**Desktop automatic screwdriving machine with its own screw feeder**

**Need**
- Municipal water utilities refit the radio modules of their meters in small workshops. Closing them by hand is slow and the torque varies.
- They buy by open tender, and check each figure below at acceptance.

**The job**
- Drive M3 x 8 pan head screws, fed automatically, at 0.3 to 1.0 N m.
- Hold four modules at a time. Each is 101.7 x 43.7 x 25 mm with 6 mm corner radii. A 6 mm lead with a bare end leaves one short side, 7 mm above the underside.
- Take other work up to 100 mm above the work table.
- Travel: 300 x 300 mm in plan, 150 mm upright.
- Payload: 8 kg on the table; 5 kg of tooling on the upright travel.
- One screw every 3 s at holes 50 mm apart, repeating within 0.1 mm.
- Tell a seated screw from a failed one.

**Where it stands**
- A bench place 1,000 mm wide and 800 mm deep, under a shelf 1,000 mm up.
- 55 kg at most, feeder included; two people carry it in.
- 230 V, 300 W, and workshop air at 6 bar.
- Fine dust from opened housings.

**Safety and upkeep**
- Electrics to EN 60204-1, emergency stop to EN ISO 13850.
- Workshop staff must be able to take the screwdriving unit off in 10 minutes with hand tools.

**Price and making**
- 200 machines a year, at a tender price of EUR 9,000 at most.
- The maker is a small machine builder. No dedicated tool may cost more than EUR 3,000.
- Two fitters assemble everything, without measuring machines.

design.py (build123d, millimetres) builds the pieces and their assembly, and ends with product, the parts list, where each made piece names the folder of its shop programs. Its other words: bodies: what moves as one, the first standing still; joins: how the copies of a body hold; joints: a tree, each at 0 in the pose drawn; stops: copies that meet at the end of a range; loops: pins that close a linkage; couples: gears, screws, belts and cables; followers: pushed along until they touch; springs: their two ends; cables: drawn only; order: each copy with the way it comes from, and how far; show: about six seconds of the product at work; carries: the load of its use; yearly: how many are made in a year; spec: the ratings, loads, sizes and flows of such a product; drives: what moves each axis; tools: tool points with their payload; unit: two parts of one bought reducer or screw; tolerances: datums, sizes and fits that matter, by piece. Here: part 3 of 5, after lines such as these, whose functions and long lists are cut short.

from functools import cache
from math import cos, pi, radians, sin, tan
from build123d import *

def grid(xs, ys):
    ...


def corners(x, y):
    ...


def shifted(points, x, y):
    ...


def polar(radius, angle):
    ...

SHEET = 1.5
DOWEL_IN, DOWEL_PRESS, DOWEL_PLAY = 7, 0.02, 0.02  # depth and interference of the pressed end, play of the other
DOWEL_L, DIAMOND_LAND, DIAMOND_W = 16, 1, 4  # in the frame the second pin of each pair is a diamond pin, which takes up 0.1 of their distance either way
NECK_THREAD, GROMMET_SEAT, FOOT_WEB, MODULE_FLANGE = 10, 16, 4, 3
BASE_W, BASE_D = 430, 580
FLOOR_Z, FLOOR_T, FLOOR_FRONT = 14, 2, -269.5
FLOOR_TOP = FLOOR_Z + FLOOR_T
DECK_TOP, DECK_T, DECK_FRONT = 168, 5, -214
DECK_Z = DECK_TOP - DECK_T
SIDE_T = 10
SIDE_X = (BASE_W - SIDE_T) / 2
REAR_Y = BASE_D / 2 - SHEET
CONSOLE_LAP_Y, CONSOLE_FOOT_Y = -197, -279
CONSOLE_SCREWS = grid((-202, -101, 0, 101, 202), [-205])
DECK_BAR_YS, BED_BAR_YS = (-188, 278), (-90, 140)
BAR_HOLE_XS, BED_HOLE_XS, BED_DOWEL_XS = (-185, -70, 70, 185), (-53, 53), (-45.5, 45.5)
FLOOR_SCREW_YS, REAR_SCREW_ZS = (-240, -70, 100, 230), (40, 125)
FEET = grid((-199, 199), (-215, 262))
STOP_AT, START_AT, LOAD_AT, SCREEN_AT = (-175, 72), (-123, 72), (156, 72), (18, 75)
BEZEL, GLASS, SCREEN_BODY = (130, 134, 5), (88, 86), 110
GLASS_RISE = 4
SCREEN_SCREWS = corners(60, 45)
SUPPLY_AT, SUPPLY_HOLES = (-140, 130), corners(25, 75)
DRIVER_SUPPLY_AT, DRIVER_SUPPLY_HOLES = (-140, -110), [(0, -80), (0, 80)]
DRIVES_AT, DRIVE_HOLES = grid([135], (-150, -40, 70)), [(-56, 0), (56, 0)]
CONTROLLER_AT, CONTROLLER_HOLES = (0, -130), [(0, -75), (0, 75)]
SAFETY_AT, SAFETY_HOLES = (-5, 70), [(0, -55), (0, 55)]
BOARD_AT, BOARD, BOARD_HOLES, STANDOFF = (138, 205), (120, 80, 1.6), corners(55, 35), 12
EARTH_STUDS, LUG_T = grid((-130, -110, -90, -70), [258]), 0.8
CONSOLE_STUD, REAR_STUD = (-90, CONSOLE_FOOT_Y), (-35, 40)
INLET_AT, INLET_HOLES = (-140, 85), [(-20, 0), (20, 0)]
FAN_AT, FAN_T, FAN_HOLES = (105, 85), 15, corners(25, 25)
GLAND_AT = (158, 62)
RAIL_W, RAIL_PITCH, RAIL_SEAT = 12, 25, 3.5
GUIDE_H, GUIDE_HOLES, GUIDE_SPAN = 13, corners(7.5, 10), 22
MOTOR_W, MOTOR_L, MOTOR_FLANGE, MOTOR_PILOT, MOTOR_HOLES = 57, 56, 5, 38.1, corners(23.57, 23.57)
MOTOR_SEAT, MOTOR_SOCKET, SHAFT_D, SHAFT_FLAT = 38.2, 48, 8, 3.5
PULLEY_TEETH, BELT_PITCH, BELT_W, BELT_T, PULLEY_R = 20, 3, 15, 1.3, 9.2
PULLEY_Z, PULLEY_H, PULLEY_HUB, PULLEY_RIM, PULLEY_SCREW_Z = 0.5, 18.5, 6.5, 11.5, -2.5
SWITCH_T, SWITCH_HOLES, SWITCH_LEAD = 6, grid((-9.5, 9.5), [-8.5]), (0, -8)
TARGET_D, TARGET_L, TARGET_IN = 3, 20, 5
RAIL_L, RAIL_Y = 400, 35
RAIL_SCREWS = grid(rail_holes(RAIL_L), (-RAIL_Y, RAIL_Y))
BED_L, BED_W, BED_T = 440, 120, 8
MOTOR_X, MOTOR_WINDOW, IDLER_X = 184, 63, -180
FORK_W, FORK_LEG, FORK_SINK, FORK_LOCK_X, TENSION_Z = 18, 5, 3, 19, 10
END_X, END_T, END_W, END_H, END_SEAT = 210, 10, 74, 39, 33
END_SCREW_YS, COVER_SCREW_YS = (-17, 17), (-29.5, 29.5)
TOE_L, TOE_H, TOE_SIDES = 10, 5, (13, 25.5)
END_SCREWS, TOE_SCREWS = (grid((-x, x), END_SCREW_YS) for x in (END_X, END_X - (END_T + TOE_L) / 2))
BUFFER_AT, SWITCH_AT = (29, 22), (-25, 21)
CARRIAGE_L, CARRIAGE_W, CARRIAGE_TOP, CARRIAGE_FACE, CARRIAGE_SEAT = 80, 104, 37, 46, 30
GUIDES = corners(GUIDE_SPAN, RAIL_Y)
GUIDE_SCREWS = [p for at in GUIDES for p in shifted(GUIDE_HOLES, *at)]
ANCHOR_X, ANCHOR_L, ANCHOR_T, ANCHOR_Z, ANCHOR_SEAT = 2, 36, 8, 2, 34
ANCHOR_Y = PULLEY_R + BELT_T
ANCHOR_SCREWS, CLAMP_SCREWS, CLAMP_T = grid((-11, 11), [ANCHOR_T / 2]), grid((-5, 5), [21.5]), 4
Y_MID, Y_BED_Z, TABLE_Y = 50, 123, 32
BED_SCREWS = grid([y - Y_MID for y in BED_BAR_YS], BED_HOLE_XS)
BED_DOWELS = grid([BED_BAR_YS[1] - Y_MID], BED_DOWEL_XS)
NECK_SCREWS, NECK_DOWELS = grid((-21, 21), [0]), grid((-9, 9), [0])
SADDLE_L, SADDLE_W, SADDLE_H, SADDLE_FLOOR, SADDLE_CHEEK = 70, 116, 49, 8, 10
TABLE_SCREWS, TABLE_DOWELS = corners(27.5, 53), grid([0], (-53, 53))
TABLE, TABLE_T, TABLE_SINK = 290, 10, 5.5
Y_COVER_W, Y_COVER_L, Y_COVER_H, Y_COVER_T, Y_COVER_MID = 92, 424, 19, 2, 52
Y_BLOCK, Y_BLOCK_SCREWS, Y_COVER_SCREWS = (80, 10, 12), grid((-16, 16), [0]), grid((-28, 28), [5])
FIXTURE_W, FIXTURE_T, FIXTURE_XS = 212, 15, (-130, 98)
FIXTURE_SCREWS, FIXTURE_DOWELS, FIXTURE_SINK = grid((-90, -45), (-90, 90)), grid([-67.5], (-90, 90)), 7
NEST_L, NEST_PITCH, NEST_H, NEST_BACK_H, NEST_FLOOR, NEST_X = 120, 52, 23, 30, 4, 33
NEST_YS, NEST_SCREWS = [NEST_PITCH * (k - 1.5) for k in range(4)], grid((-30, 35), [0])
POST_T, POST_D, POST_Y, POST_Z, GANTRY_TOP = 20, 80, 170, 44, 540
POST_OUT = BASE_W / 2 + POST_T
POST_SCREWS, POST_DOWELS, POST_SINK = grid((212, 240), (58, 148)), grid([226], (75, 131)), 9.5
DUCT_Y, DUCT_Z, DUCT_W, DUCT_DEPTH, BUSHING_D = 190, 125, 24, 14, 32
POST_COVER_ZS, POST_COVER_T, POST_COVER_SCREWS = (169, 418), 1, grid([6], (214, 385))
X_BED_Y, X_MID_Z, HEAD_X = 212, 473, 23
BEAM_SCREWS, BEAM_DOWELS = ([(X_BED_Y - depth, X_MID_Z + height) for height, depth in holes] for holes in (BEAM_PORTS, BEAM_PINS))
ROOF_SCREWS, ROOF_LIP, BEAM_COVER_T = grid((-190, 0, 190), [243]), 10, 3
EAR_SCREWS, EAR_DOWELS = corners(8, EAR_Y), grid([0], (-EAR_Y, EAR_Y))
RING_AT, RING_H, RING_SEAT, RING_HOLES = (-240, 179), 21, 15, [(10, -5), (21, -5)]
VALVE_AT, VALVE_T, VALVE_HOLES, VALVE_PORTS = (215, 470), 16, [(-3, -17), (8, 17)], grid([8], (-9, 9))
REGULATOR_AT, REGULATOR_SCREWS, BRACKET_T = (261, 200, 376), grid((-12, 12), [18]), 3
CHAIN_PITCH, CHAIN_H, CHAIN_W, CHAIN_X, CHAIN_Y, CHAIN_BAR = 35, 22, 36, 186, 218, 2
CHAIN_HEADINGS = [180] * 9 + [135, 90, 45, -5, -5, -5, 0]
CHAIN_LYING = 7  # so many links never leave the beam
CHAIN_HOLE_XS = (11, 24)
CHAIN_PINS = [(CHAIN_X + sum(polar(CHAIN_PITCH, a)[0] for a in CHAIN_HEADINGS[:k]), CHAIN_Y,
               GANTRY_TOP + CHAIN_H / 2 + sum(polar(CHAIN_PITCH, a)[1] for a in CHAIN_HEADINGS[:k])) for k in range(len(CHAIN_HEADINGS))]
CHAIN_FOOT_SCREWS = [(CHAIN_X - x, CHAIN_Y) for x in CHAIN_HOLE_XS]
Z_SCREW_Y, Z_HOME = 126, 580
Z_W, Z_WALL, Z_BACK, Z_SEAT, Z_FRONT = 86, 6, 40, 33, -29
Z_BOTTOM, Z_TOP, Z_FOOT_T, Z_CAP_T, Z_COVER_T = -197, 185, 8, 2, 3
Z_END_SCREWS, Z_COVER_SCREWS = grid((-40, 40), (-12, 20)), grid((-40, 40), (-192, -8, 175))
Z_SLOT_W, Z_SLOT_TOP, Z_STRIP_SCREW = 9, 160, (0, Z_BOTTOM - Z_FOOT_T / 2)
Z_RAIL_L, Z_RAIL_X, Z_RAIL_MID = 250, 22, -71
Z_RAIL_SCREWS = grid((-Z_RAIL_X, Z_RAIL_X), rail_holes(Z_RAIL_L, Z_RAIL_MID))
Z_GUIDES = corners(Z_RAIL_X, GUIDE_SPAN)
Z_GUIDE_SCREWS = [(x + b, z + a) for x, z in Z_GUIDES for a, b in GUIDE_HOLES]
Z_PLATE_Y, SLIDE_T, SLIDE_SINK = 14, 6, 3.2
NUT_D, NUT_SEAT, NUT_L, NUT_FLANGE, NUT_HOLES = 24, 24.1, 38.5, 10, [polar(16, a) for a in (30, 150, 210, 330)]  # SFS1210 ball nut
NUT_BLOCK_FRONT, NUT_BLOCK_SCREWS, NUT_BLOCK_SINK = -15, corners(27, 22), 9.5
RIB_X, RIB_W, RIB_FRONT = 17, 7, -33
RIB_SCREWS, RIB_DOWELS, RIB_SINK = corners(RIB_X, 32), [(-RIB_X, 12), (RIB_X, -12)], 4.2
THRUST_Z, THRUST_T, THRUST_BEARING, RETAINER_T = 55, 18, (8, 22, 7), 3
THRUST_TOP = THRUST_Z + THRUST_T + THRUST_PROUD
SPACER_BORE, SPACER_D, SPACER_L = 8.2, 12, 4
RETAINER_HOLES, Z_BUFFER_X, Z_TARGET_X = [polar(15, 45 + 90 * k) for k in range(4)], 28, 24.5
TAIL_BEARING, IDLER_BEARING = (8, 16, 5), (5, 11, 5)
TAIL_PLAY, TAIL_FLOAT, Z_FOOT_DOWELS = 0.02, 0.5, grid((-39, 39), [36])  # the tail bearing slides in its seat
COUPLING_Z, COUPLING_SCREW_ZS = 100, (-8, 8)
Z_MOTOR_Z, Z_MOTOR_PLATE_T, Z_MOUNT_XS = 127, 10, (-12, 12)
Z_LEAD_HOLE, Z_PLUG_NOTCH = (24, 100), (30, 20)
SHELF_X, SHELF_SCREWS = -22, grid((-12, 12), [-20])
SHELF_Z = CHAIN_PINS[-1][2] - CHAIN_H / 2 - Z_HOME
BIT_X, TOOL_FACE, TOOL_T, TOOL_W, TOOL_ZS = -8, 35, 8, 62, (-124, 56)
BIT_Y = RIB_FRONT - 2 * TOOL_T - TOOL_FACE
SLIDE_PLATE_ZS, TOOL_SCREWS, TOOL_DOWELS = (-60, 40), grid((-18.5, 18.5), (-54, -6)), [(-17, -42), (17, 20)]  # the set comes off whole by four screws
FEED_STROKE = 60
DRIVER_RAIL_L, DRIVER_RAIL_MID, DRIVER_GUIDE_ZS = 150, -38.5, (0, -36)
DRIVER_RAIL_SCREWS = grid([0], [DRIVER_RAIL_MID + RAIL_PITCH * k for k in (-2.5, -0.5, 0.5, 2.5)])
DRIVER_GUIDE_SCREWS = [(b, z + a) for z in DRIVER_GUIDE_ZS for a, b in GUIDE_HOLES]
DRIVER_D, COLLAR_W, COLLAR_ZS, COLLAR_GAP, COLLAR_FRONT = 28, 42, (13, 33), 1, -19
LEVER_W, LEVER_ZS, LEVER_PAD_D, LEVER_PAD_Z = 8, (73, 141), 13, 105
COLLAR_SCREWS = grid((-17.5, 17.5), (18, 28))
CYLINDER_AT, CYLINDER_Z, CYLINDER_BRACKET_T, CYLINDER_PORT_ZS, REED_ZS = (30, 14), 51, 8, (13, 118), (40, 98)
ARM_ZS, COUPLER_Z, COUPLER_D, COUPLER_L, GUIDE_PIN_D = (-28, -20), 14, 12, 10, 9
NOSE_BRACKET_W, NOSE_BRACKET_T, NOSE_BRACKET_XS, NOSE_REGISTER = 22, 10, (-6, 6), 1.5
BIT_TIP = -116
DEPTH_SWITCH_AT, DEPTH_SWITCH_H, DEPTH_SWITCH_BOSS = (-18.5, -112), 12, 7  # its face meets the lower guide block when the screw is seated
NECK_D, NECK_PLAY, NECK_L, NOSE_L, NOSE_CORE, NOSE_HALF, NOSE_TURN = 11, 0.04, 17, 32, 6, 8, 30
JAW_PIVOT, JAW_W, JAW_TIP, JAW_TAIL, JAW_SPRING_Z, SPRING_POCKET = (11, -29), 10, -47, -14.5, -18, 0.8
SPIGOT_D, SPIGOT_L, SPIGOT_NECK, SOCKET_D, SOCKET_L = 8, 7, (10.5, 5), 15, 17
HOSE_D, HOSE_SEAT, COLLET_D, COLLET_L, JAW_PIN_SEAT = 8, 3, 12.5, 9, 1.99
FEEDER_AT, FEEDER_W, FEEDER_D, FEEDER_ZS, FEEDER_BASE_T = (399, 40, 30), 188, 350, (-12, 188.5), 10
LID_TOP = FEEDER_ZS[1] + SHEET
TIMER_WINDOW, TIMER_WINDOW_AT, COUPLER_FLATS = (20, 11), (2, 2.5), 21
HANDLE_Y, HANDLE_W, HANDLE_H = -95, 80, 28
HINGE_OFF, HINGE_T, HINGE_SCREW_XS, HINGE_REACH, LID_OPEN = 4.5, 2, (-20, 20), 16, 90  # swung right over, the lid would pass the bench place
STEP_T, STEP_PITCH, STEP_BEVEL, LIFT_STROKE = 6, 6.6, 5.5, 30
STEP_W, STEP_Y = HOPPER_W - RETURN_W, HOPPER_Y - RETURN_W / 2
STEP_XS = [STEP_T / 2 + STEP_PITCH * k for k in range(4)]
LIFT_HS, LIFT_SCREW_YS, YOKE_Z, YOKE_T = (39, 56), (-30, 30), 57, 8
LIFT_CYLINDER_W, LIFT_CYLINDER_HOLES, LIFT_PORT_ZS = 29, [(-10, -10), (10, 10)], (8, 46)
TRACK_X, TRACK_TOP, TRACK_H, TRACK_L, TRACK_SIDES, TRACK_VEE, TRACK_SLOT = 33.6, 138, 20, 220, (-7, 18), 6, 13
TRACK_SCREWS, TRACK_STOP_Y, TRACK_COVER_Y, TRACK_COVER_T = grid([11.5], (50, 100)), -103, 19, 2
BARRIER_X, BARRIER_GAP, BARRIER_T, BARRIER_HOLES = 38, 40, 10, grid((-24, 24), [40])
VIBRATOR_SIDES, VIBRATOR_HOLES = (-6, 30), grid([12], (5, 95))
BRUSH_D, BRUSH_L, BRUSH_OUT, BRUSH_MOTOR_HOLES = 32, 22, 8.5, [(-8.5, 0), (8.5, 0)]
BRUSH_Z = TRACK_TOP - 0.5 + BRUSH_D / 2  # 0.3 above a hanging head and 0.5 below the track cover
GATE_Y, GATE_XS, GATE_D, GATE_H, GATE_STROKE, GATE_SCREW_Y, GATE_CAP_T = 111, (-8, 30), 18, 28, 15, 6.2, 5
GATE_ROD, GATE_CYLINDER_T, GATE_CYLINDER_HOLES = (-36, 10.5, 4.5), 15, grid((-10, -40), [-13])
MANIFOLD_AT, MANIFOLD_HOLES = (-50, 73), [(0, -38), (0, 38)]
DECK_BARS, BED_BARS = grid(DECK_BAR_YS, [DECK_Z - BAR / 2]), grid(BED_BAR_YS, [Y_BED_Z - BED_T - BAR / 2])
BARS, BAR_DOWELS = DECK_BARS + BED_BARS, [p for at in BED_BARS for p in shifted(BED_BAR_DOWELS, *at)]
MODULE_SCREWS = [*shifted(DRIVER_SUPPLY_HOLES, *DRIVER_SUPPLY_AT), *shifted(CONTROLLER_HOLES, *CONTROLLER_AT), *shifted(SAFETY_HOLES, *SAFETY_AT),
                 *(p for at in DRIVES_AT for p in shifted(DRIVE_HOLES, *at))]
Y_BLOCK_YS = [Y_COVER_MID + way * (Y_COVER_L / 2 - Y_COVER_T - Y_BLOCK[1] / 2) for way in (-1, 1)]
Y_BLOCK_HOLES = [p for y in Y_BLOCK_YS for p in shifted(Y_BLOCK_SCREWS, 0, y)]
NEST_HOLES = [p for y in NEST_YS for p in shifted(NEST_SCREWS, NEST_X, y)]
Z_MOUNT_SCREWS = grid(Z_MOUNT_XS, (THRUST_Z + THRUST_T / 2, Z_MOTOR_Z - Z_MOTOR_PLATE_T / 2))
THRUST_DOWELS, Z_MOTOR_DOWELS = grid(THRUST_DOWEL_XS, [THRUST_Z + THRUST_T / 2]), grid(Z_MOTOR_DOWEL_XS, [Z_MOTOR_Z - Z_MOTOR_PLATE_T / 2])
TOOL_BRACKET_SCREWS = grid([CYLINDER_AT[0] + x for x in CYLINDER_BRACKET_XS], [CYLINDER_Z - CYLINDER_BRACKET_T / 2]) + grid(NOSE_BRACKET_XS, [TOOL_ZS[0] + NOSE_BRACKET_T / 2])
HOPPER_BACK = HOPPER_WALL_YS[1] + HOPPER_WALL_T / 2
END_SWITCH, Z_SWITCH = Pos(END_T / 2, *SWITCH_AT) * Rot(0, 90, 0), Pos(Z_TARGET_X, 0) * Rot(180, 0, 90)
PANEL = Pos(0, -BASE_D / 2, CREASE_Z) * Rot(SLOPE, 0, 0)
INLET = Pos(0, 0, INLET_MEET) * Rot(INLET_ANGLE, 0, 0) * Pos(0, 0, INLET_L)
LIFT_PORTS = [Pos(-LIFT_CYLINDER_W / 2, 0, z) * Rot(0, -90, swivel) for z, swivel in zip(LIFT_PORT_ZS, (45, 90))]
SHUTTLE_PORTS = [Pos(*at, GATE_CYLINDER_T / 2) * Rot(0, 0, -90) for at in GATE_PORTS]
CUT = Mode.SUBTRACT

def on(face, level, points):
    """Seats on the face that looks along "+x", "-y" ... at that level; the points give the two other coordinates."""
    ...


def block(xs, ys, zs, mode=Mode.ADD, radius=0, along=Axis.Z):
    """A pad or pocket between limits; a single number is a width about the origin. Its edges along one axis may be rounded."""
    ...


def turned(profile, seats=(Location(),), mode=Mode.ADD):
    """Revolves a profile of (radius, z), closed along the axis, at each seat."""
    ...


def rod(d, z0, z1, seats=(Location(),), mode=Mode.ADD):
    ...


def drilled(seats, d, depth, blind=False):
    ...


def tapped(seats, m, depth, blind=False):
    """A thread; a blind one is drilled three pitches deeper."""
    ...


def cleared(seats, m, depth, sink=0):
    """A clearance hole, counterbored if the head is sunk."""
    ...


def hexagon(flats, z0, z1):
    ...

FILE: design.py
# ======== Screwdriver and air

@cache
def make_screwdriver():
    r = DRIVER_D / 2
    with BuildPart() as case:
        with BuildSketch(Plane.XZ):
            with BuildLine():
                Polyline((4.5, 181), (0, 181), (0, 2), (r - 1, 2), (r, 3), (r, 34), (12.5, 37))
                Spline((12.5, 37), (12.8, 70), (14.2, 110), (15, 150), tangents=((0, 1), (0, 1)))
                Line((15, 150), (15, 160))
                Spline((15, 160), (12, 169), (6.5, 175), (4.5, 181), tangents=((0, 1), (0, 1)))
            make_face()
        revolve()
        block(16, (-16.5, 0), (144, 162), radius=3, along=Axis.Y)  # speed display
        block(LEVER_W, (-20, -11.5), LEVER_ZS, CUT)
        rod(LEVER_PAD_D, 0, 9, on("-y", -11.5, [(0, LEVER_PAD_Z)]), CUT)
        block(13, (-17, -16), (147, 159), CUT, radius=1.5, along=Axis.Y)  # its window
        rod(4, 0, 10, on("-y", -6, grid((-9.5, 9.5), (119, 136))), CUT)  # wells of the shell's screws
        with Locations((0, 0, 143)):  # seam of the end cap
            Torus(15, 0.5, mode=CUT)
    return case.part


def make_screwdriver_lever():
    low, high = LEVER_ZS
    with BuildPart() as lever:
        with BuildSketch(Plane.YZ) as side:
            Polygon((-11.5, low), (-11.5, high), (-16.5, high), (-19, LEVER_PAD_Z), (-17, low), align=None)
            fillet(side.vertices().sort_by(Axis.X)[:3], 3)
        extrude(amount=LEVER_W / 2, both=True)
        turned([(LEVER_PAD_D / 2, 0), (LEVER_PAD_D / 2, 7), (LEVER_PAD_D / 2 - 1, 8)], on("-y", -11.5, [(0, LEVER_PAD_Z)]))
    return lever.part


def make_torque_nut():
    with BuildPart() as nut:
        turned([(12, 2), (12, -22), (10, -27), (9.5, -38), (8, -40)])
        rod(2, -22, -2, [Pos(*polar(12.3, 30 * k)) for k in range(12)], CUT)
        turned([(5.03, -40), (5.03, -20.1), (7.1, -20.1), (7.1, -9.9)], mode=CUT)
    return nut.part


def make_screwdriver_plug():
    with BuildPart() as plug:
        turned([(4.5, 0), (5.5, 1), (5.5, 18), (4, 22), (3.5, 45)])
    return plug.part


def make_spindle():
    with BuildPart() as spindle:
        turned([(4.2, -44), (5, -43), (5, -20), (7, -20), (7, -10)])
        rod(5, -44, -22, mode=CUT)
        block((1.5, 4), 5, (-28, -22))  # drives the bit's flat
    return spindle.part


def make_bit():
    with BuildPart() as bit:
        turned([(2.5, -22), (2.5, -62), (2, -72), (2, BIT_TIP + 4), (0.5, BIT_TIP)])
        block((1.5, 4), 6, (-28, -22), CUT)
        with Locations(*corners(1.9, 1.9)):
            block(3, 3, (BIT_TIP, BIT_TIP + 3.5), CUT)  # PH1 flutes
    return bit.part


def make_feed_cylinder():
    with BuildPart() as cylinder:
        turned([(8, -16), (8, 0), (9.5, 0), (9.5, 22), (8.6, 22), (8.6, 110), (9.5, 110), (9.5, 131), (6, 131), (6, 146)])
        for z in CYLINDER_PORT_ZS:
            block((8.6, 10), 12, (z - 6, z + 6), CUT)
        tapped(on("+x", 8.6, grid([0], CYLINDER_PORT_ZS)), 5, 4.5)
        turned([(3.03, -16), (3.03, 95 - FEED_STROKE), (8, 95 - FEED_STROKE), (8, 105)], mode=CUT)
    return cylinder.part


def make_feed_piston():
    with BuildPart() as piston:
        turned([(3, -37), (3, 95), (7.97, 95), (7.97, 105)])
    return piston.part


def make_throttle_elbow():
    with BuildPart() as elbow:
        turned([(2.5, -3.5), (2.5, 0), (4, 0), (4, 3.8), (5.5, 3.8), (5.5, 14), (3.5, 14), (3.5, 17), (1.5, 17), (1.5, 21), (4, 21), (4, 24)])
        rod(9.5, 0, 22, on("+x", 0, [(0, 9)]))
    return elbow.part


def make_reed_switch():
    with BuildPart() as switch:
        rod(18.8, -3, 3)
        block(6, (8, 14), 20)
        rod(17.2, -10, 10, mode=CUT)
    return switch.part


def make_air_fitting():
    with BuildPart() as fitting:
        turned([(2.5, -4), (2.5, 0), (4.5, 0), (4.5, 13), (3.5, 13), (3.5, 14), (5, 14), (5, 15.5)])
        hexagon(10, 0, 6)
        turned([(1.2, -4), (1.2, 4), (2, 4), (2, 15.5)], mode=CUT)
    return fitting.part


def make_hose_collet():
    with BuildPart() as collet:
        turned([(COLLET_D / 2 - 0.3, -COLLET_L), (COLLET_D / 2 + 0.02, 1 - COLLET_L), (COLLET_D / 2 + 0.02, 0), (5, 0), (5, 1.2), (6.8, 1.2), (6.8, 3)])
        rod(HOSE_D, -COLLET_L, 3, mode=CUT)
    return collet.part


def make_solenoid_valve():
    with BuildPart() as valve:
        block((0, VALVE_T), 27, 47, radius=1.5)
        cleared(on("+x", VALVE_T, VALVE_HOLES), 3, VALVE_T)
        tapped(on("-y", -13.5, VALVE_PORTS) + on("+y", 13.5, [(VALVE_T / 2, 0)]), 5, 5)
    return valve.part


def make_valve_coil():
    with BuildPart() as coil:
        block((0.5, VALVE_T), 24, (23.5, 64), radius=2)
        rod(11, 64, 70, [Pos(VALVE_T / 2, 0)])
    return coil.part


def make_regulator():
    """Its neck passes through a panel at z = 0."""
    with BuildPart() as regulator:
        block(26, 30, (-24, 0), radius=5)
        turned([(7, -31), (11, -28), (11, 11), (8, 11), (8, 13), (9.5, 13), (9, 36), (7.5, 38)])
        rod(2, 16, 38, [Pos(*polar(9.7, 36 * k)) for k in range(10)], CUT)
        rod(13, -27, 27, on("+y", 0, [(0, -15)]))  # push-in ports
    return regulator.part


def make_regulator_gauge():
    with BuildPart() as gauge:
        turned([(5, 0), (5, 7), (17, 7), (19, 9), (19, 26), (17, 26), (17, 24)])
        block((-3, 14), 1.2, (24, 24.6))
    return gauge.part


def make_ring_nut(outside):
    with BuildPart() as nut:
        rod(outside, 0, 8)
        rod(22, 0, 8, mode=CUT)
        rod(2.4, 0, 8, [Pos(*polar(outside / 2 + 0.4, 30 * k)) for k in range(12)], CUT)
    return nut.part


def make_ring_sensor():
    with BuildPart() as sensor:
        block((-7, 29), 18, (0, RING_H), radius=1.5)
        turned([(4, 0), (4, 3), (2, 4), (2, 8)], on("+x", 29, [(0, 7)]))  # sensitivity trimmer
        drilled(on("+z", RING_H, [(0, 0)]), HOSE_D + 0.5, RING_H)
        cleared(on("+z", RING_H, RING_HOLES), 3, RING_H, sink=RING_H - RING_SEAT)
    return sensor.part


# ======== Electrics

def panel_unit(thread, behind, front):
    """A round unit in a panel at z = 0: the profile of what shows, a threaded neck, and its body behind."""
    with BuildPart() as unit:
        turned([(thread / 2 - 1, -behind), (thread / 2 - 1, -NECK_THREAD), (thread / 2, -NECK_THREAD), (thread / 2, 0), *front])
    return unit.part


def make_stop_button():
    return panel_unit(22, 42, [(14, 0), (14, 5), (9, 6), (9, 12), (16, 13), (16.5, 19), (15, 22), (9, 24), (0, 24.5)])


def make_start_button():
    return panel_unit(19, 34, [(11.5, 0), (11.5, 5), (10.5, 6)])


def make_start_cap():
    with BuildPart() as cap:
        rod(19.5, 0, 3)
        fillet(cap.edges().sort_by(Axis.Z)[-1], 1.5)
    return cap.part


def make_load_button():
    neck = panel_unit(12, 24, [])
    with BuildPart() as button:
        add(neck)
        block(14, 17, (0, 5), radius=1)
    return button.part


def make_pane(width, height, t):
    with BuildPart() as pane:
        block(width, height, (0, t))
    return pane.part


def make_touchscreen():
    width, height, t = BEZEL
    with BuildPart() as screen:
        block(width, height, (0, t), radius=7)
        fillet(screen.edges().group_by(Axis.Z)[-1], 1.5)
        block(SCREEN_BODY, SCREEN_BODY, (-24, 0), radius=2)
        with Locations((0, GLASS_RISE)):
            block(*GLASS, (t - 1.5, t), CUT)
        tapped(on("-z", 0, SCREEN_SCREWS), 3, 4.3)
    return screen.part


def make_power_supply():
    with BuildPart() as supply:
        block(115, 215, (0, 30))
        block((-57.5, 45), (-107.5, -93), (16, 30), CUT)  # terminal step
        with GridLocations(10, 60, 9, 3):
            block(4, 45, (29, 30), CUT)
        tapped(on("-z", 0, SUPPLY_HOLES), 4, 5.5)
    return supply.part


def make_module(width, depth, height, holes):
    """A boxed unit on a mounting flange, with a step for its terminals."""
    reach_x, reach_y = holes[-1]
    with BuildPart() as module:
        block(max(width, 2 * reach_x + 9), max(depth, 2 * reach_y + 9), (0, MODULE_FLANGE), radius=2)
        block(width, depth, (0, height), radius=2)
        block(width - 12, (depth / 2 - 10, depth / 2), (height - 10, height), CUT)
        cleared(on("+z", MODULE_FLANGE, holes), 4, MODULE_FLANGE)
    return module.part


def make_mains_inlet():
    with BuildPart() as inlet:
        block(48, (0, 3), 58, radius=6, along=Axis.Y)
        block(27, (-28, 0), 47)
        block(23, (-14, 3), (-21, -5), CUT, radius=2, along=Axis.Y)  # IEC 60320 C14
        block(20, (3, 7), (8, 21))
        cleared(on("+y", 3, INLET_HOLES), 3, 3)
    return inlet.part


def make_fan():
    with BuildPart() as fan:
        block(60, 60, (0, FAN_T), radius=4)
        rod(57, 0, FAN_T, mode=CUT)
        rod(25, 0, 14)
        block(58, 3, (0, 2))
        block(3, 58, (0, 2))
        with Locations((0, 0, 8.5)), PolarLocations(19, 7):
            Box(16, 11, 1, rotation=(40, 0, 0))
        drilled(on("-z", 0, FAN_HOLES), 4.3, FAN_T)
    return fan.part


# ======== Bought for the feeder

def make_feeder_switch():
    return panel_unit(22, 28, [(13, 0), (13, 4), (11, 7), (6, 9), (0, 9.5)])


def make_feeder_timer():
    neck = panel_unit(22, 36, [])
    with BuildPart() as timer:
        add(neck)
        block(36, 27, (0, 8), radius=1.5)
        with Locations(TIMER_WINDOW_AT):
            block(*TIMER_WINDOW, (7, 8), CUT)
        with Locations((0, -9)), GridLocations(8, 0, 4, 1):
            block(5, 3, (8, 8.8), radius=1)  # keys
    return timer.part


def make_feeder_gauge():
    case = panel_unit(40, 26, [(24, 0), (24, 2), (21, 6), (19, 6), (19, 3)])
    with BuildPart() as gauge:
        add(case)
        turned([(1.7, 2), (1.7, 6), (1, 6.8)], [Pos(*polar(21.6, 90 + 120 * k)) for k in range(3)])  # the bezel's screws
    return gauge.part


def make_gauge_dial():
    with BuildPart() as dial:
        rod(38, 0, 1)
        with Locations((0, 0, 1)):
            with PolarLocations(15.5, 11, -45, 270, endpoint=True):
                Box(4, 0.7, 0.6, mode=CUT)
            Box(24, 1.2, 1.6, rotation=(0, 0, 35))
        rod(4, 0, 2.2)
    return dial.part


def make_vibration_dial():
    return panel_unit(10, 22, [(15, 0), (15, 1.5), (8, 2), (7, 15), (6, 16)])


def make_feeder_fuse():
    return panel_unit(10, 28, [(6, 0), (6, 2), (4, 2), (4, 6)])


def make_test_button():
    return panel_unit(10, 20, [(6.5, 0), (6.5, 3), (4, 3), (4, 9), (3, 10)])


def make_blow_throttle():
    return panel_unit(10, 30, [(7, 0), (7, 3), (3, 3), (3, 10), (5, 10), (5, 17)])


def make_air_inlet():
    return panel_unit(12, 20, [(8.5, 0), (8.5, 5), (6, 5), (6, 10), (4.5, 12), (5.5, 14), (5.5, 22)])


def make_air_outlet():
    return panel_unit(12, 18, [(8, 0), (8, 4), (5, 4), (5, 11)])


def make_feeder_socket():
    return panel_unit(16, 14, [(9.5, 0), (9.5, 2), (8, 2), (8, 8)])


def make_feeder_plug():
    with BuildPart() as plug:
        turned([(9.2, 3), (9.2, 12), (7.5, 12), (7.5, 28), (5.5, 31), (5.5, 38)])
        rod(16, 3, 8, mode=CUT)
    return plug.part


def make_track_sensor():
    with BuildPart() as fork:
        block(BARRIER_GAP + 2 * BARRIER_T, BARRIER_T, (-5, 45), radius=2, along=Axis.Y)
        block(BARRIER_GAP, BARRIER_T, (-5, 35), CUT)
        cleared(on("+y", BARRIER_T / 2, BARRIER_HOLES), 3, BARRIER_T)
    return fork.part


def make_handle():
    half = HANDLE_W / 2
    with BuildPart() as handle:
        with BuildLine(Plane.XZ):
            FilletPolyline((-half, 0), (-half, HANDLE_H), (half, HANDLE_H), (half, 0), radius=11)
        with BuildSketch(), Locations((-half, 0)):
            Circle(3.75)
        sweep()
        tapped(on("-z", 0, grid((-half, half), [0])), 4, 10)
    return handle.part


def make_hinge_frame_leaf():
    pin = on("+x", 0, [(0, 0)])
    with BuildPart() as leaf:
        block(60, (-HINGE_OFF, HINGE_T - HINGE_OFF), (-23, -HINGE_T - 0.2))
        rod(8, -30, 30, pin)
        rod(8.4, -10, 10, pin, CUT)
        rod(4, -10, 10, pin)
        cleared(on("-y", -HINGE_OFF, grid(HINGE_SCREW_XS, [-HINGE_REACH])), 3, HINGE_T)
    return leaf.part


def make_hinge_lid_leaf():
    pin = on("+x", 0, [(0, 0)])
    with BuildPart() as leaf:
        block(60, (-23, -HINGE_OFF), (-HINGE_T, 0))
        block(19.8, (-HINGE_OFF, 0), (-HINGE_T, 0))
        rod(8, -9.9, 9.9, pin)
        rod(4.04, -10, 10, pin, CUT)
        cleared(on("+z", 0, grid(HINGE_SCREW_XS, [-HINGE_REACH])), 3, HINGE_T)
    return leaf.part


def make_lift_cylinder():
    with BuildPart() as cylinder:
        block(LIFT_CYLINDER_W, LIFT_CYLINDER_W, (0, YOKE_Z - 4), radius=3)
        turned([(8, 8), (8, 14 + LIFT_STROKE), (4.03, 14 + LIFT_STROKE), (4.03, YOKE_Z)], mode=CUT)
        tapped(on("-z", 0, LIFT_CYLINDER_HOLES), 4, 8)
        tapped(LIFT_PORTS, 5, 4.5)
    return cylinder.part


def make_lift_piston():
    with BuildPart() as piston:
        turned([(7.97, 8), (7.97, 14), (4, 14), (4, YOKE_Z)])
        tapped(on("+z", YOKE_Z, [(0, 0)]), 4, 10)
    return piston.part


def make_shuttle_cylinder():
    with BuildPart() as cylinder:
        block((-51, 0), GATE_CYLINDER_T, (-18.5, 7.5))
        turned([(5, -40), (5, GATE_STROKE - 34), (2.03, GATE_STROKE - 34), (2.03, 0)], on("+x", 0, [(0, 0)]), CUT)
        cleared(on("+y", GATE_CYLINDER_T / 2, GATE_CYLINDER_HOLES), 3, GATE_CYLINDER_T)
        tapped(SHUTTLE_PORTS, 5, 4.5)
    return cylinder.part


def make_shuttle_piston():
    with BuildPart() as piston:
        turned([(4.97, -40), (4.97, -34), (2, -34), (2, 11)], on("+x", 0, [(0, 0)]))
    return piston.part


def make_vibrator():
    top, sides = TRACK_TOP - TRACK_H, VIBRATOR_SIDES
    with BuildPart() as vibrator:
        block(sides, (-5, 105), (0, 45))
        block(sides, (-5, 105), (top - 12, top))
        block((sides[0] + 4, sides[1] - 4), (30, 68), (45, 90), radius=5)  # coil
        with BuildSketch(Plane.YZ.offset(sides[0] + 3)), Locations((10, 0), (95, 0)):
            Polygon((0, 45), (2, 45), (-10, top - 12), (-12, top - 12), align=None)  # leaf springs
        extrude(amount=30)
        tapped(on("+z", top, TRACK_SCREWS), 3, 10)
        tapped(on("-z", 0, VIBRATOR_HOLES), 4, 8)
    return vibrator.part


def make_brush_motor():
    with BuildPart() as motor:
        turned([(3.5, 2.5), (3.5, 0), (12.5, 0), (12.5, -20), (12.2, -20), (12.2, -50)])
        turned([(2.03, 2.5), (2.03, -7.9), (5.1, -7.9), (5.1, -12.1)], mode=CUT)
        tapped(on("+z", 0, BRUSH_MOTOR_HOLES), 3, 7)
    return motor.part


def make_brush_shaft():
    with BuildPart() as shaft:
        turned([(2, BRUSH_OUT + 18), (2, -8), (5, -8), (5, -12)])
        block((1.5, 3), 4, (BRUSH_OUT, BRUSH_OUT + 18), CUT)
    return shaft.part


def make_brush():
    with BuildPart() as brush:
        with BuildSketch():
            Circle(5)
            with PolarLocations(BRUSH_D / 2, 8):
                Rectangle(BRUSH_D / 2 - 4, 1.5, align=(Align.MAX, Align.CENTER))
        extrude(amount=BRUSH_L)
        rod(4, 0, 18, mode=CUT)
        block((1.5, 3), 4, (0, 18))
    return brush.part


def make_valve_manifold():
    with BuildPart() as manifold:
        block(50, 86, (0, MODULE_FLANGE))
        block(50, 62, (0, 22))
        with GridLocations(0, 20, 1, 3):
            block((-38, 30), 18, (22, 49), radius=2)
        cleared(on("+z", MODULE_FLANGE, MANIFOLD_HOLES), 4, MODULE_FLANGE)
    return manifold.part


def make_hose_coupler():
    with BuildPart() as coupler:
        turned([(6, -22), (6, -12), (9, -12), (9, 10), (10, 10), (10, 22), (6, 22), (6, 12)])
        hexagon(COUPLER_FLATS, -12, 10)
    return coupler.part


def make_mains_connector():
    with BuildPart() as connector:
        block((-30, 0), 25, (0, 18), radius=3, along=Axis.X)
        block((0, 18), 22.5, (1.2, 16.8), radius=2, along=Axis.X)  # IEC 60320 C13
        with Locations((0, -7, 7), (0, 7, 7), (0, 0, 11)):
            block((3, 18), 2.4, 4.6, CUT)
    return connector.part


def make_mains_plug():
    with BuildPart() as plug:
        block((-18, 12), 30, (0, 20), radius=6)
        with Locations((0, -7, 7), (0, 7, 7), (0, 0, 15)):
            block((12, 29), 1.6, 6)
    return plug.part


# ======== Where each copy stands, by sub-assembly

HERE, FLIP, HALF_TURN = Location(), Rot(180, 0, 0), Rot(0, 0, 180)
X_AXIS = Pos(0, X_BED_Y, X_MID_Z) * Rot(90, 0, 0)
Y_AXIS = Pos(0, Y_MID, Y_BED_Z) * Rot(0, 0, 90)
X_SLIDE, Y_SLIDE = X_AXIS * Pos(HEAD_X, 0), Y_AXIS * Pos(TABLE_Y - Y_MID, 0)
TABLE_TOP = Y_SLIDE * Pos(0, 0, CARRIAGE_FACE + SADDLE_H + TABLE_T)
Z_AXIS = Pos(HEAD_X, Z_SCREW_Y, Z_HOME)
TOOL = Z_AXIS * Pos(BIT_X, BIT_Y)
CYLINDER = TOOL * Pos(*CYLINDER_AT, CYLINDER_Z)
NOSE = TOOL * Pos(0, 0, TOOL_ZS[0]) * Rot(0, 0, NOSE_TURN)
VALVE, REGULATOR = Pos(POST_OUT, *VALVE_AT), Pos(REGULATOR_AT)
LINKS = [Pos(pin) * Rot(0, -heading, 0) for pin, heading in zip(CHAIN_PINS, CHAIN_HEADINGS)]
MOVING_LINKS = range(CHAIN_LYING, len(LINKS) - 1)
FEEDER = Pos(FEEDER_AT)
COUPLER, PLUG = FEEDER * Pos(8, -132, LID_TOP + COUPLER_FLATS / 2) * Rot(0, 0, 65) * Rot(90, 0, 0), FEEDER * Pos(-18, 50, LID_TOP) * Rot(0, 0, 235)
CONNECTOR = FEEDER * Pos(26, 60, LID_TOP) * Rot(0, 0, 250)
FEEDER_PANEL = FEEDER * Pos(0, -FEEDER_D / 2) * Rot(90, 0, 0)
TRACK = FEEDER * Pos(TRACK_X, 0, TRACK_TOP)
GATE_IN_FEEDER = Pos(TRACK_X, GATE_Y, TRACK_TOP)
GATE = FEEDER * GATE_IN_FEEDER
LIFT = FEEDER * Pos(STEP_XS[1], STEP_Y)

BRUSH = FEEDER * Pos(TRACK_X, HOPPER_BACK, BRUSH_Z) * Rot(90, 0, 0)


def up(z):
    return Pos(0, 0, z)


def within(frame, contents):
    return {piece: [frame * at for at in (seats if isinstance(seats, list) else [seats])] for piece, seats in contents.items()}


def both_sides(x, points):
    return on("-x", -x, points) + on("+x", x, points)


def behind_panel(*places):
    return [Pos(*at, -SHEET) * Rot(180, 0, 30) for at in places]


def earth_studs(seats, t):
    """Studs pressed through a sheet from these seats, each with its lug and nut."""
    return {"Earth stud": seats, "Earth terminal": [at * up(t) for at in seats], "Earth nut": [at * up(t + LUG_T) for at in seats]}


def home_switch(seat):
    return {"Home switch": seat, "Switch screw": [seat * Pos(*at, SWITCH_T) for at in SWITCH_HOLES]}


def belt_axis(name, axis, slide):
    """The sub-assemblies that X and Y have alike."""
    motor, idler = axis * Pos(MOTOR_X, 0), axis * Pos(IDLER_X, 0)
    ends = [Pos(-END_X, 0), Pos(END_X, 0) * HALF_TURN]
    bearings = [up(PULLEY_Z + IDLER_BEARING[2]) * FLIP, up(PULLEY_Z + PULLEY_H - IDLER_BEARING[2])]
    return {
        f"{name} axis": within(axis, {
            "Long rail": on("+z", 0, grid([0], (-RAIL_Y, RAIL_Y))), "Rail screw": on("+z", RAIL_SEAT, RAIL_SCREWS),
            "Belt": Pos((MOTOR_X + IDLER_X) / 2, 0, PULLEY_Z + PULLEY_H / 2),
            "Motor screw": on("-z", -BED_T - MOTOR_FLANGE, shifted(MOTOR_HOLES, MOTOR_X, 0)),
            "End block screw": on("+z", END_SEAT, END_SCREWS), "Toe screw": on("+z", TOE_H, TOE_SCREWS),
            "Fork screw": Pos(IDLER_X + FORK_LOCK_X, 0), "Tension screw": on("-x", -END_X - END_T / 2, [(0, TENSION_Z)])}),
        f"{name} home end": within(axis * ends[0], {"End block": HERE, "Buffer": on("+x", END_T / 2, [BUFFER_AT]), **home_switch(END_SWITCH)}),
        f"{name} far end": within(axis * ends[1], {"End block": HERE, "Buffer": on("+x", END_T / 2, [BUFFER_AT])}),
        f"{name} motor": within(motor, {"Stepper motor": up(-BED_T) * Rot(0, 0, 90 if name == "x" else -90)}),
        f"{name} rotor": within(motor, {
            "Stepper rotor": up(-BED_T), "Pulley": up(PULLEY_Z),
            "Set screw": on("+x", SHAFT_FLAT + 5, [(0, PULLEY_Z + PULLEY_SCREW_Z)]) + on("+y", SHAFT_D / 2 + 4.98, [(0, PULLEY_Z + PULLEY_SCREW_Z)])}),
        f"{name} fork": within(idler, {
            "Idler fork": HERE, "Idler axle": up(0.2 - FORK_SINK), "Idler inner ring": bearings,
            "Idler spacer": up(PULLEY_Z + IDLER_BEARING[2]), "Idler shim": [HERE, up(PULLEY_Z + PULLEY_H)]}),
        f"{name} idler": within(idler, {"Idler": up(PULLEY_Z), "Idler outer ring": bearings}),
        f"{name} slide": within(slide, {
            "Guide block": on("+z", 0, GUIDES), f"{name.upper()} carriage": HERE, "Carriage screw": on("+z", CARRIAGE_SEAT, GUIDE_SCREWS),
            "Belt anchor": Pos(ANCHOR_X, ANCHOR_Y), "Anchor screw": on("+z", ANCHOR_SEAT, shifted(ANCHOR_SCREWS, ANCHOR_X, ANCHOR_Y)),
            "Belt clamp": Pos(ANCHOR_X, PULLEY_R), "Belt clamp screw": on("-y", PULLEY_R - CLAMP_T, shifted(CLAMP_SCREWS, ANCHOR_X, 0)),
            "Switch target": on("-x", TARGET_IN - CARRIAGE_L / 2, [SWITCH_AT]), "Small dowel": on("+z", CARRIAGE_FACE - DOWEL_IN, EAR_DOWELS if name == "x" else NECK_DOWELS)}),
    }


THRUST_RINGS, TAIL_RING = [up(THRUST_TOP - k * THRUST_BEARING[2]) for k in (2, 1)], up(Z_BOTTOM - TAIL_BEARING[2])
DROP = Pos(GATE_STROKE, GATE_SCREW_Y, -GATE_H) * Rot(180, 0, 180)
UNITS = {
    "base": within(HERE, {
        "Floor": up(FLOOR_Z), "Clinch nut M4": on("+z", FLOOR_TOP, FEET) + on("-z", FLOOR_Z, MODULE_SCREWS), **earth_studs(on("+z", FLOOR_Z, EARTH_STUDS), FLOOR_T),
        "Base foot": on("+z", FLOOR_Z, FEET), "Foot screw": on("-z", FLOOR_Z - FOOT_WEB, FEET),
        "Base side": [Pos(-SIDE_X, 0), Pos(SIDE_X, 0)], "Panel screw": on("-z", FLOOR_Z, grid((-SIDE_X, SIDE_X), FLOOR_SCREW_YS)),
        "Side bushing": both_sides(SIDE_T - BASE_W / 2, [(DUCT_Y, DUCT_Z)])[::-1], "Cross bar": [Pos(0, *at) for at in DECK_BARS], "Bed bar": [Pos(0, *at) for at in BED_BARS],
        "Bar screw": both_sides(BASE_W / 2, BARS), **{pin: both_sides(BASE_W / 2 - SIDE_T - DOWEL_IN + 0.5, BAR_DOWELS[k::2]) for k, pin in enumerate(("Dowel", "Diamond pin"))},
        "Y bed": Y_AXIS, "Bed screw": [Y_AXIS * at for at in on("+z", 0, BED_SCREWS)], "Small dowel": [Y_AXIS * at for at in on("+z", -BED_T - DOWEL_IN, BED_DOWELS)],
        "Deck": up(DECK_Z), "Deck screw": on("+z", DECK_TOP, grid(BAR_HOLE_XS, DECK_BAR_YS)),
        "Y cover block": on("+z", DECK_TOP, grid([0], Y_BLOCK_YS)), "Cover block screw": on("+z", DECK_TOP + Y_BLOCK[2], Y_BLOCK_HOLES)}),
    "y cover": within(Pos(0, Y_COVER_MID, DECK_TOP), {"Y cover": HERE, "Cover screw": on("-y", -Y_COVER_L / 2, Y_COVER_SCREWS) + on("+y", Y_COVER_L / 2, Y_COVER_SCREWS)}),
    "electrics": within(up(FLOOR_TOP), {
        "Power supply": Pos(SUPPLY_AT), "Supply screw": on("-z", -FLOOR_T, shifted(SUPPLY_HOLES, *SUPPLY_AT)),
        "Screwdriver supply": Pos(DRIVER_SUPPLY_AT), "Stepper drive": on("+z", 0, DRIVES_AT), "Motion controller": Pos(CONTROLLER_AT),
        "Safety relay": Pos(SAFETY_AT), "Module screw": on("+z", MODULE_FLANGE, MODULE_SCREWS)}),
    "frame earth": within(Pos(BAR_HOLE_XS[0], BED_BAR_YS[1], Y_BED_Z - BED_T), {"Earth terminal": HERE, "Earth screw": up(LUG_T)}),
    "board": within(Pos(*BOARD_AT, FLOOR_Z), {"Standoff": on("+z", 0, BOARD_HOLES), "Interface board": up(STANDOFF), "Board screw": on("+z", STANDOFF + BOARD[2], BOARD_HOLES)}),
    "rear": within(Pos(0, REAR_Y), {
        "Rear panel": HERE, "Panel screw": on("+y", SHEET, grid((-SIDE_X, SIDE_X), REAR_SCREW_ZS)),
        "Mains inlet": Pos(INLET_AT[0], SHEET, INLET_AT[1]), "Cover screw": on("+y", SHEET + 3, shifted(INLET_HOLES, *INLET_AT)),
        "Clinch nut M3": on("-y", 0, shifted(INLET_HOLES, *INLET_AT)), **earth_studs(on("-y", SHEET, [REAR_STUD]), SHEET),
        "Fan": on("-y", 0, [FAN_AT]), "Fan screw": on("+y", SHEET, shifted(FAN_HOLES, *FAN_AT)), "Fan nut": on("-y", -FAN_T, shifted(FAN_HOLES, *FAN_AT)),
        "Cable gland": on("+y", SHEET, [GLAND_AT]), "Gland nut": on("-y", 0, [GLAND_AT])}),
    "console": within(HERE, {
        "Console": HERE, "Console screw": on("+z", DECK_TOP, CONSOLE_SCREWS), "Panel screw": on("-z", FLOOR_TOP - SHEET, grid((-SIDE_X, SIDE_X), [CONSOLE_FOOT_Y])),
        **earth_studs(on("+z", FLOOR_TOP - SHEET, [CONSOLE_STUD]), SHEET)}),
    "panel": within(PANEL, {
        "Emergency stop button": Pos(STOP_AT), "Panel nut M22": behind_panel(STOP_AT),
        "Start button": Pos(START_AT), "Start cap": Pos(*START_AT, 6), "Panel nut M19": behind_panel(START_AT),
        "Load button": Pos(LOAD_AT), "Load cap": Pos(*LOAD_AT, 5), "Panel nut M12": behind_panel(LOAD_AT),
        "Touchscreen": Pos(SCREEN_AT), "Touchscreen glass": Pos(SCREEN_AT) * Pos(0, GLASS_RISE, BEZEL[2] - 1.5),
        "Touchscreen screw": on("-z", -SHEET, shifted(SCREEN_SCREWS, *SCREEN_AT))}),
    **belt_axis("y", Y_AXIS, Y_SLIDE),
    "saddle": within(Y_SLIDE * up(CARRIAGE_FACE), {"Saddle": HERE, "Saddle screw": on("+z", SADDLE_FLOOR, NECK_SCREWS), "Dowel": on("+z", SADDLE_H - DOWEL_IN, TABLE_DOWELS)}),
    "table": within(TABLE_TOP, {
        "Table": up(-TABLE_T), "Table screw": on("+z", -TABLE_SINK, TABLE_SCREWS), "Dowel": on("+z", -DOWEL_IN, FIXTURE_DOWELS),
        "Fixture plate": HERE, "Fixture screw": on("+z", FIXTURE_T - FIXTURE_SINK, FIXTURE_SCREWS),
        "Nest": on("+z", FIXTURE_T, grid([NEST_X], NEST_YS)), "Nest screw": on("+z", FIXTURE_T + NEST_FLOOR, NEST_HOLES)}),
    "gantry": within(HERE, {
        "Left post": Pos(-BASE_W / 2, 0), "Right post": Pos(BASE_W / 2, 0), "Dowel": both_sides(BASE_W / 2 - DOWEL_IN, POST_DOWELS[1:]),
        "Diamond pin": [at * up(DOWEL_L) * Rot(180, 0, 90) for at in both_sides(BASE_W / 2 - DOWEL_IN, POST_DOWELS[:1])],
        "Post screw": both_sides(POST_OUT - POST_SINK, POST_SCREWS), "Beam": X_AXIS, "Beam screw": both_sides(POST_OUT - POST_SINK, BEAM_SCREWS),
        "Small dowel": both_sides(BASE_W / 2 - DOWEL_IN, BEAM_DOWELS),
        "Beam cover": X_AXIS * up(END_H), "Beam cover screw": [X_AXIS * at for at in on("+z", END_H + BEAM_COVER_T, grid((-END_X, END_X), COVER_SCREW_YS))]}),
    **{name: within(frame, {"Post cover": HERE, "Cover screw": on("-y", POST_Y - POST_COVER_T, POST_COVER_SCREWS) + on("+y", POST_Y + POST_D + POST_COVER_T, POST_COVER_SCREWS)})
       for name, frame in (("left duct", Pos(-BASE_W / 2, 2 * POST_Y + POST_D) * HALF_TURN), ("right duct", Pos(BASE_W / 2, 0)))},
    "roof": within(up(GANTRY_TOP), {
        "Beam roof": Pos(0, POST_Y), "Cover screw": on("+z", 0, ROOF_SCREWS),
        "Ring sensor": Pos(RING_AT), "Ring sensor screw": on("+z", RING_SEAT, shifted(RING_HOLES, *RING_AT))}),
    "valve": within(VALVE, {
        "Solenoid valve": HERE, "Valve coil": HERE, "Valve screw": on("+x", VALVE_T, VALVE_HOLES),
        "Air fitting": on("-y", -13.5, VALVE_PORTS) + on("+y", 13.5, [(VALVE_T / 2, 0)])}),
    "regulator": within(REGULATOR, {
        "Regulator bracket": HERE, "Panel screw": on("+x", POST_OUT + BRACKET_T - REGULATOR_AT[0], REGULATOR_SCREWS),
        "Regulator": HERE, "Regulator gauge": on("+x", 13, [(0, -15)]), "Regulator nut": up(BRACKET_T)}),
    **belt_axis("x", X_AXIS, X_SLIDE),
    "lying chain": within(HERE, {"Chain end": LINKS[0] * FLIP, "Chain link": LINKS[1:CHAIN_LYING], "Chain screw": on("+z", GANTRY_TOP + CHAIN_BAR, CHAIN_FOOT_SCREWS)}),
    **{f"link {k}": {"Chain link": [LINKS[k]]} for k in MOVING_LINKS},
    "chain head": within(LINKS[-1], {"Chain end": HERE, "Short chain screw": on("+z", CHAIN_BAR - CHAIN_H / 2, grid(CHAIN_HOLE_XS, [0]))}),
    "z unit": within(Z_AXIS, {
        "Z body": HERE, "Z body screw": on("-y", Z_SEAT, shifted(EAR_SCREWS, 0, X_MID_Z - Z_HOME)),
        "Z rail": [Pos(x, Z_SEAT, Z_RAIL_MID) * Rot(90, 0, 90) for x in (-Z_RAIL_X, Z_RAIL_X)], "Rail screw": on("-y", Z_SEAT - RAIL_SEAT, Z_RAIL_SCREWS),
        "Thrust block": up(THRUST_Z), "Thrust outer ring": THRUST_RINGS, "Bearing retainer": up(THRUST_TOP), "Retainer screw": on("+z", THRUST_TOP + RETAINER_T, RETAINER_HOLES),
        "Buffer": on("-z", THRUST_Z, [(-Z_BUFFER_X, 0)]), **home_switch(up(THRUST_Z) * Z_SWITCH),
        "Small dowel": on("+y", Z_SEAT - DOWEL_IN, THRUST_DOWELS + Z_MOTOR_DOWELS) + on("+z", Z_BOTTOM - DOWEL_IN, Z_FOOT_DOWELS),
        "Z motor plate": up(Z_MOTOR_Z), "Z motor": up(Z_MOTOR_Z) * Rot(180, 0, -90), "Motor screw": on("+z", Z_MOTOR_Z + MOTOR_FLANGE, MOTOR_HOLES), "Z mount screw": on("+y", Z_BACK, Z_MOUNT_SCREWS),
        "Z foot": up(Z_BOTTOM), "Tail outer ring": TAIL_RING, "Buffer pad": on("-z", Z_BOTTOM, grid((-Z_BUFFER_X, Z_BUFFER_X), [0])),
        "Z foot screw": on("-z", Z_BOTTOM - Z_FOOT_T, Z_END_SCREWS), "Z cap": up(Z_TOP), "Z cover": Pos(0, Z_FRONT),
        "Case screw": on("+z", Z_TOP + Z_CAP_T, Z_END_SCREWS), "Z cover screw": on("-y", Z_FRONT - Z_COVER_T, Z_COVER_SCREWS), "Z strip screw": on("-y", Z_FRONT - Z_COVER_T, [Z_STRIP_SCREW]),
        "Head grommet": on("+y", Z_BACK, [Z_LEAD_HOLE]),
        "Chain shelf": Pos(SHELF_X, Z_BACK, SHELF_Z), "Shelf screw": on("+y", Z_BACK + BRACKET_T, shifted(SHELF_SCREWS, SHELF_X, SHELF_Z))}),
    "z rotor": within(Z_AXIS, {
        "Z motor rotor": up(Z_MOTOR_Z) * Rot(180, 0, 90), "Coupling": up(COUPLING_Z), "Coupling screw": on("-y", -SHAFT_FLAT - 8, [(0, COUPLING_Z + z) for z in COUPLING_SCREW_ZS]),
        "Ball screw": HERE, "Thrust inner ring": THRUST_RINGS, "Tail inner ring": TAIL_RING, "Bearing spacer": up(THRUST_TOP), "Bearing lock nut": up(THRUST_TOP + SPACER_L)}),
    "z slide": within(Z_AXIS, {
        "Guide block": [Pos(x, Z_SEAT, z) * Rot(90, 0, 90) for x, z in Z_GUIDES], "Z plate": Pos(0, Z_PLATE_Y), "Slide screw": on("-y", Z_PLATE_Y + SLIDE_SINK, Z_GUIDE_SCREWS),
        "Nut block": HERE, "Nut block screw": on("-y", NUT_BLOCK_FRONT + NUT_BLOCK_SINK, NUT_BLOCK_SCREWS),
        "Ball nut": up(CARRIAGE_L / 2), "Ball nut screw": on("+z", CARRIAGE_L / 2 + NUT_FLANGE, NUT_HOLES), "Small dowel": on("-y", RIB_FRONT + DOWEL_IN, RIB_DOWELS),
        "Switch target": Pos(Z_TARGET_X, 0, CARRIAGE_L / 2 - TARGET_IN)}),
    "slide plate": within(Z_AXIS, {
        "Slide plate": HERE, "Slide plate screw": on("-y", RIB_FRONT - TOOL_T + RIB_SINK, RIB_SCREWS), "Small dowel": on("-y", RIB_FRONT - TOOL_T + DOWEL_IN, shifted(TOOL_DOWELS, BIT_X, 0))}),
    "tool plate": within(TOOL, {
        "Tool plate": Pos(0, TOOL_FACE), "Driver rail": Pos(0, TOOL_FACE, DRIVER_RAIL_MID) * Rot(90, 0, 90), "Rail screw": on("-y", TOOL_FACE - RAIL_SEAT, DRIVER_RAIL_SCREWS),
        "Cylinder bracket": Pos(*CYLINDER_AT, CYLINDER_Z), "Nose bracket": up(TOOL_ZS[0]), "Bracket screw": on("+y", TOOL_FACE + TOOL_T, TOOL_BRACKET_SCREWS),
        "Set screw": on("-x", 0.02 - NECK_D / 2 - 5, [(0, TOOL_ZS[0] + NOSE_BRACKET_T / 2)]), "Tool plate screw": on("-y", TOOL_FACE, TOOL_SCREWS),
        "Depth switch": Pos(DEPTH_SWITCH_AT[0], TOOL_FACE, DEPTH_SWITCH_AT[1]), "Sensor screw": on("-y", TOOL_FACE - DEPTH_SWITCH_H, [DEPTH_SWITCH_AT])}),
    "cylinder": within(CYLINDER, {
        "Feed cylinder": HERE, "Cylinder nut": up(-CYLINDER_BRACKET_T) * Rot(180, 0, 30),
        "Throttle elbow": [Pos(8.6, 0, z) * Rot(0, 90, 0) for z in CYLINDER_PORT_ZS], "Reed switch": [up(z) for z in REED_ZS]}),
    "nose": within(NOSE, {
        "Nose": HERE, "Hose spigot": INLET, "Hose collet": INLET * up(SOCKET_L), "Jaw pin": on("+y", -NOSE_HALF, grid((-JAW_PIVOT[0], JAW_PIVOT[0]), JAW_PIVOT[1:])),
        "Jaw spring": both_sides(NOSE_CORE - SPRING_POCKET, [(0, JAW_SPRING_Z)])}),
    "left jaw": {"Jaw": [NOSE * HALF_TURN]},
    "right jaw": {"Jaw": [NOSE]},
    "driver": within(TOOL, {
        "Guide block": [Pos(0, TOOL_FACE, z) * Rot(90, 0, 90) for z in DRIVER_GUIDE_ZS], "Driver slide": HERE,
        "Slide screw": on("-y", TOOL_FACE - GUIDE_H - SLIDE_T + SLIDE_SINK, DRIVER_GUIDE_SCREWS),
        "Driver clamp": HERE, "Driver clamp screw": on("-y", COLLAR_FRONT, COLLAR_SCREWS),
        "Screwdriver": HERE, "Screwdriver lever": HERE, "Torque nut": HERE, "Screwdriver plug": up(181)}),
    "piston": within(TOOL * Pos(CYLINDER_AT), {
        "Feed piston": up(CYLINDER_Z), "Rod nut": up(COUPLER_Z + COUPLER_L), "Rod coupler": up(COUPLER_Z),
        "Cushion spring": up(ARM_ZS[1]), "Cushion screw": up(ARM_ZS[0]) * FLIP}),
    "spindle": within(TOOL, {"Spindle": HERE, "Bit": HERE}),
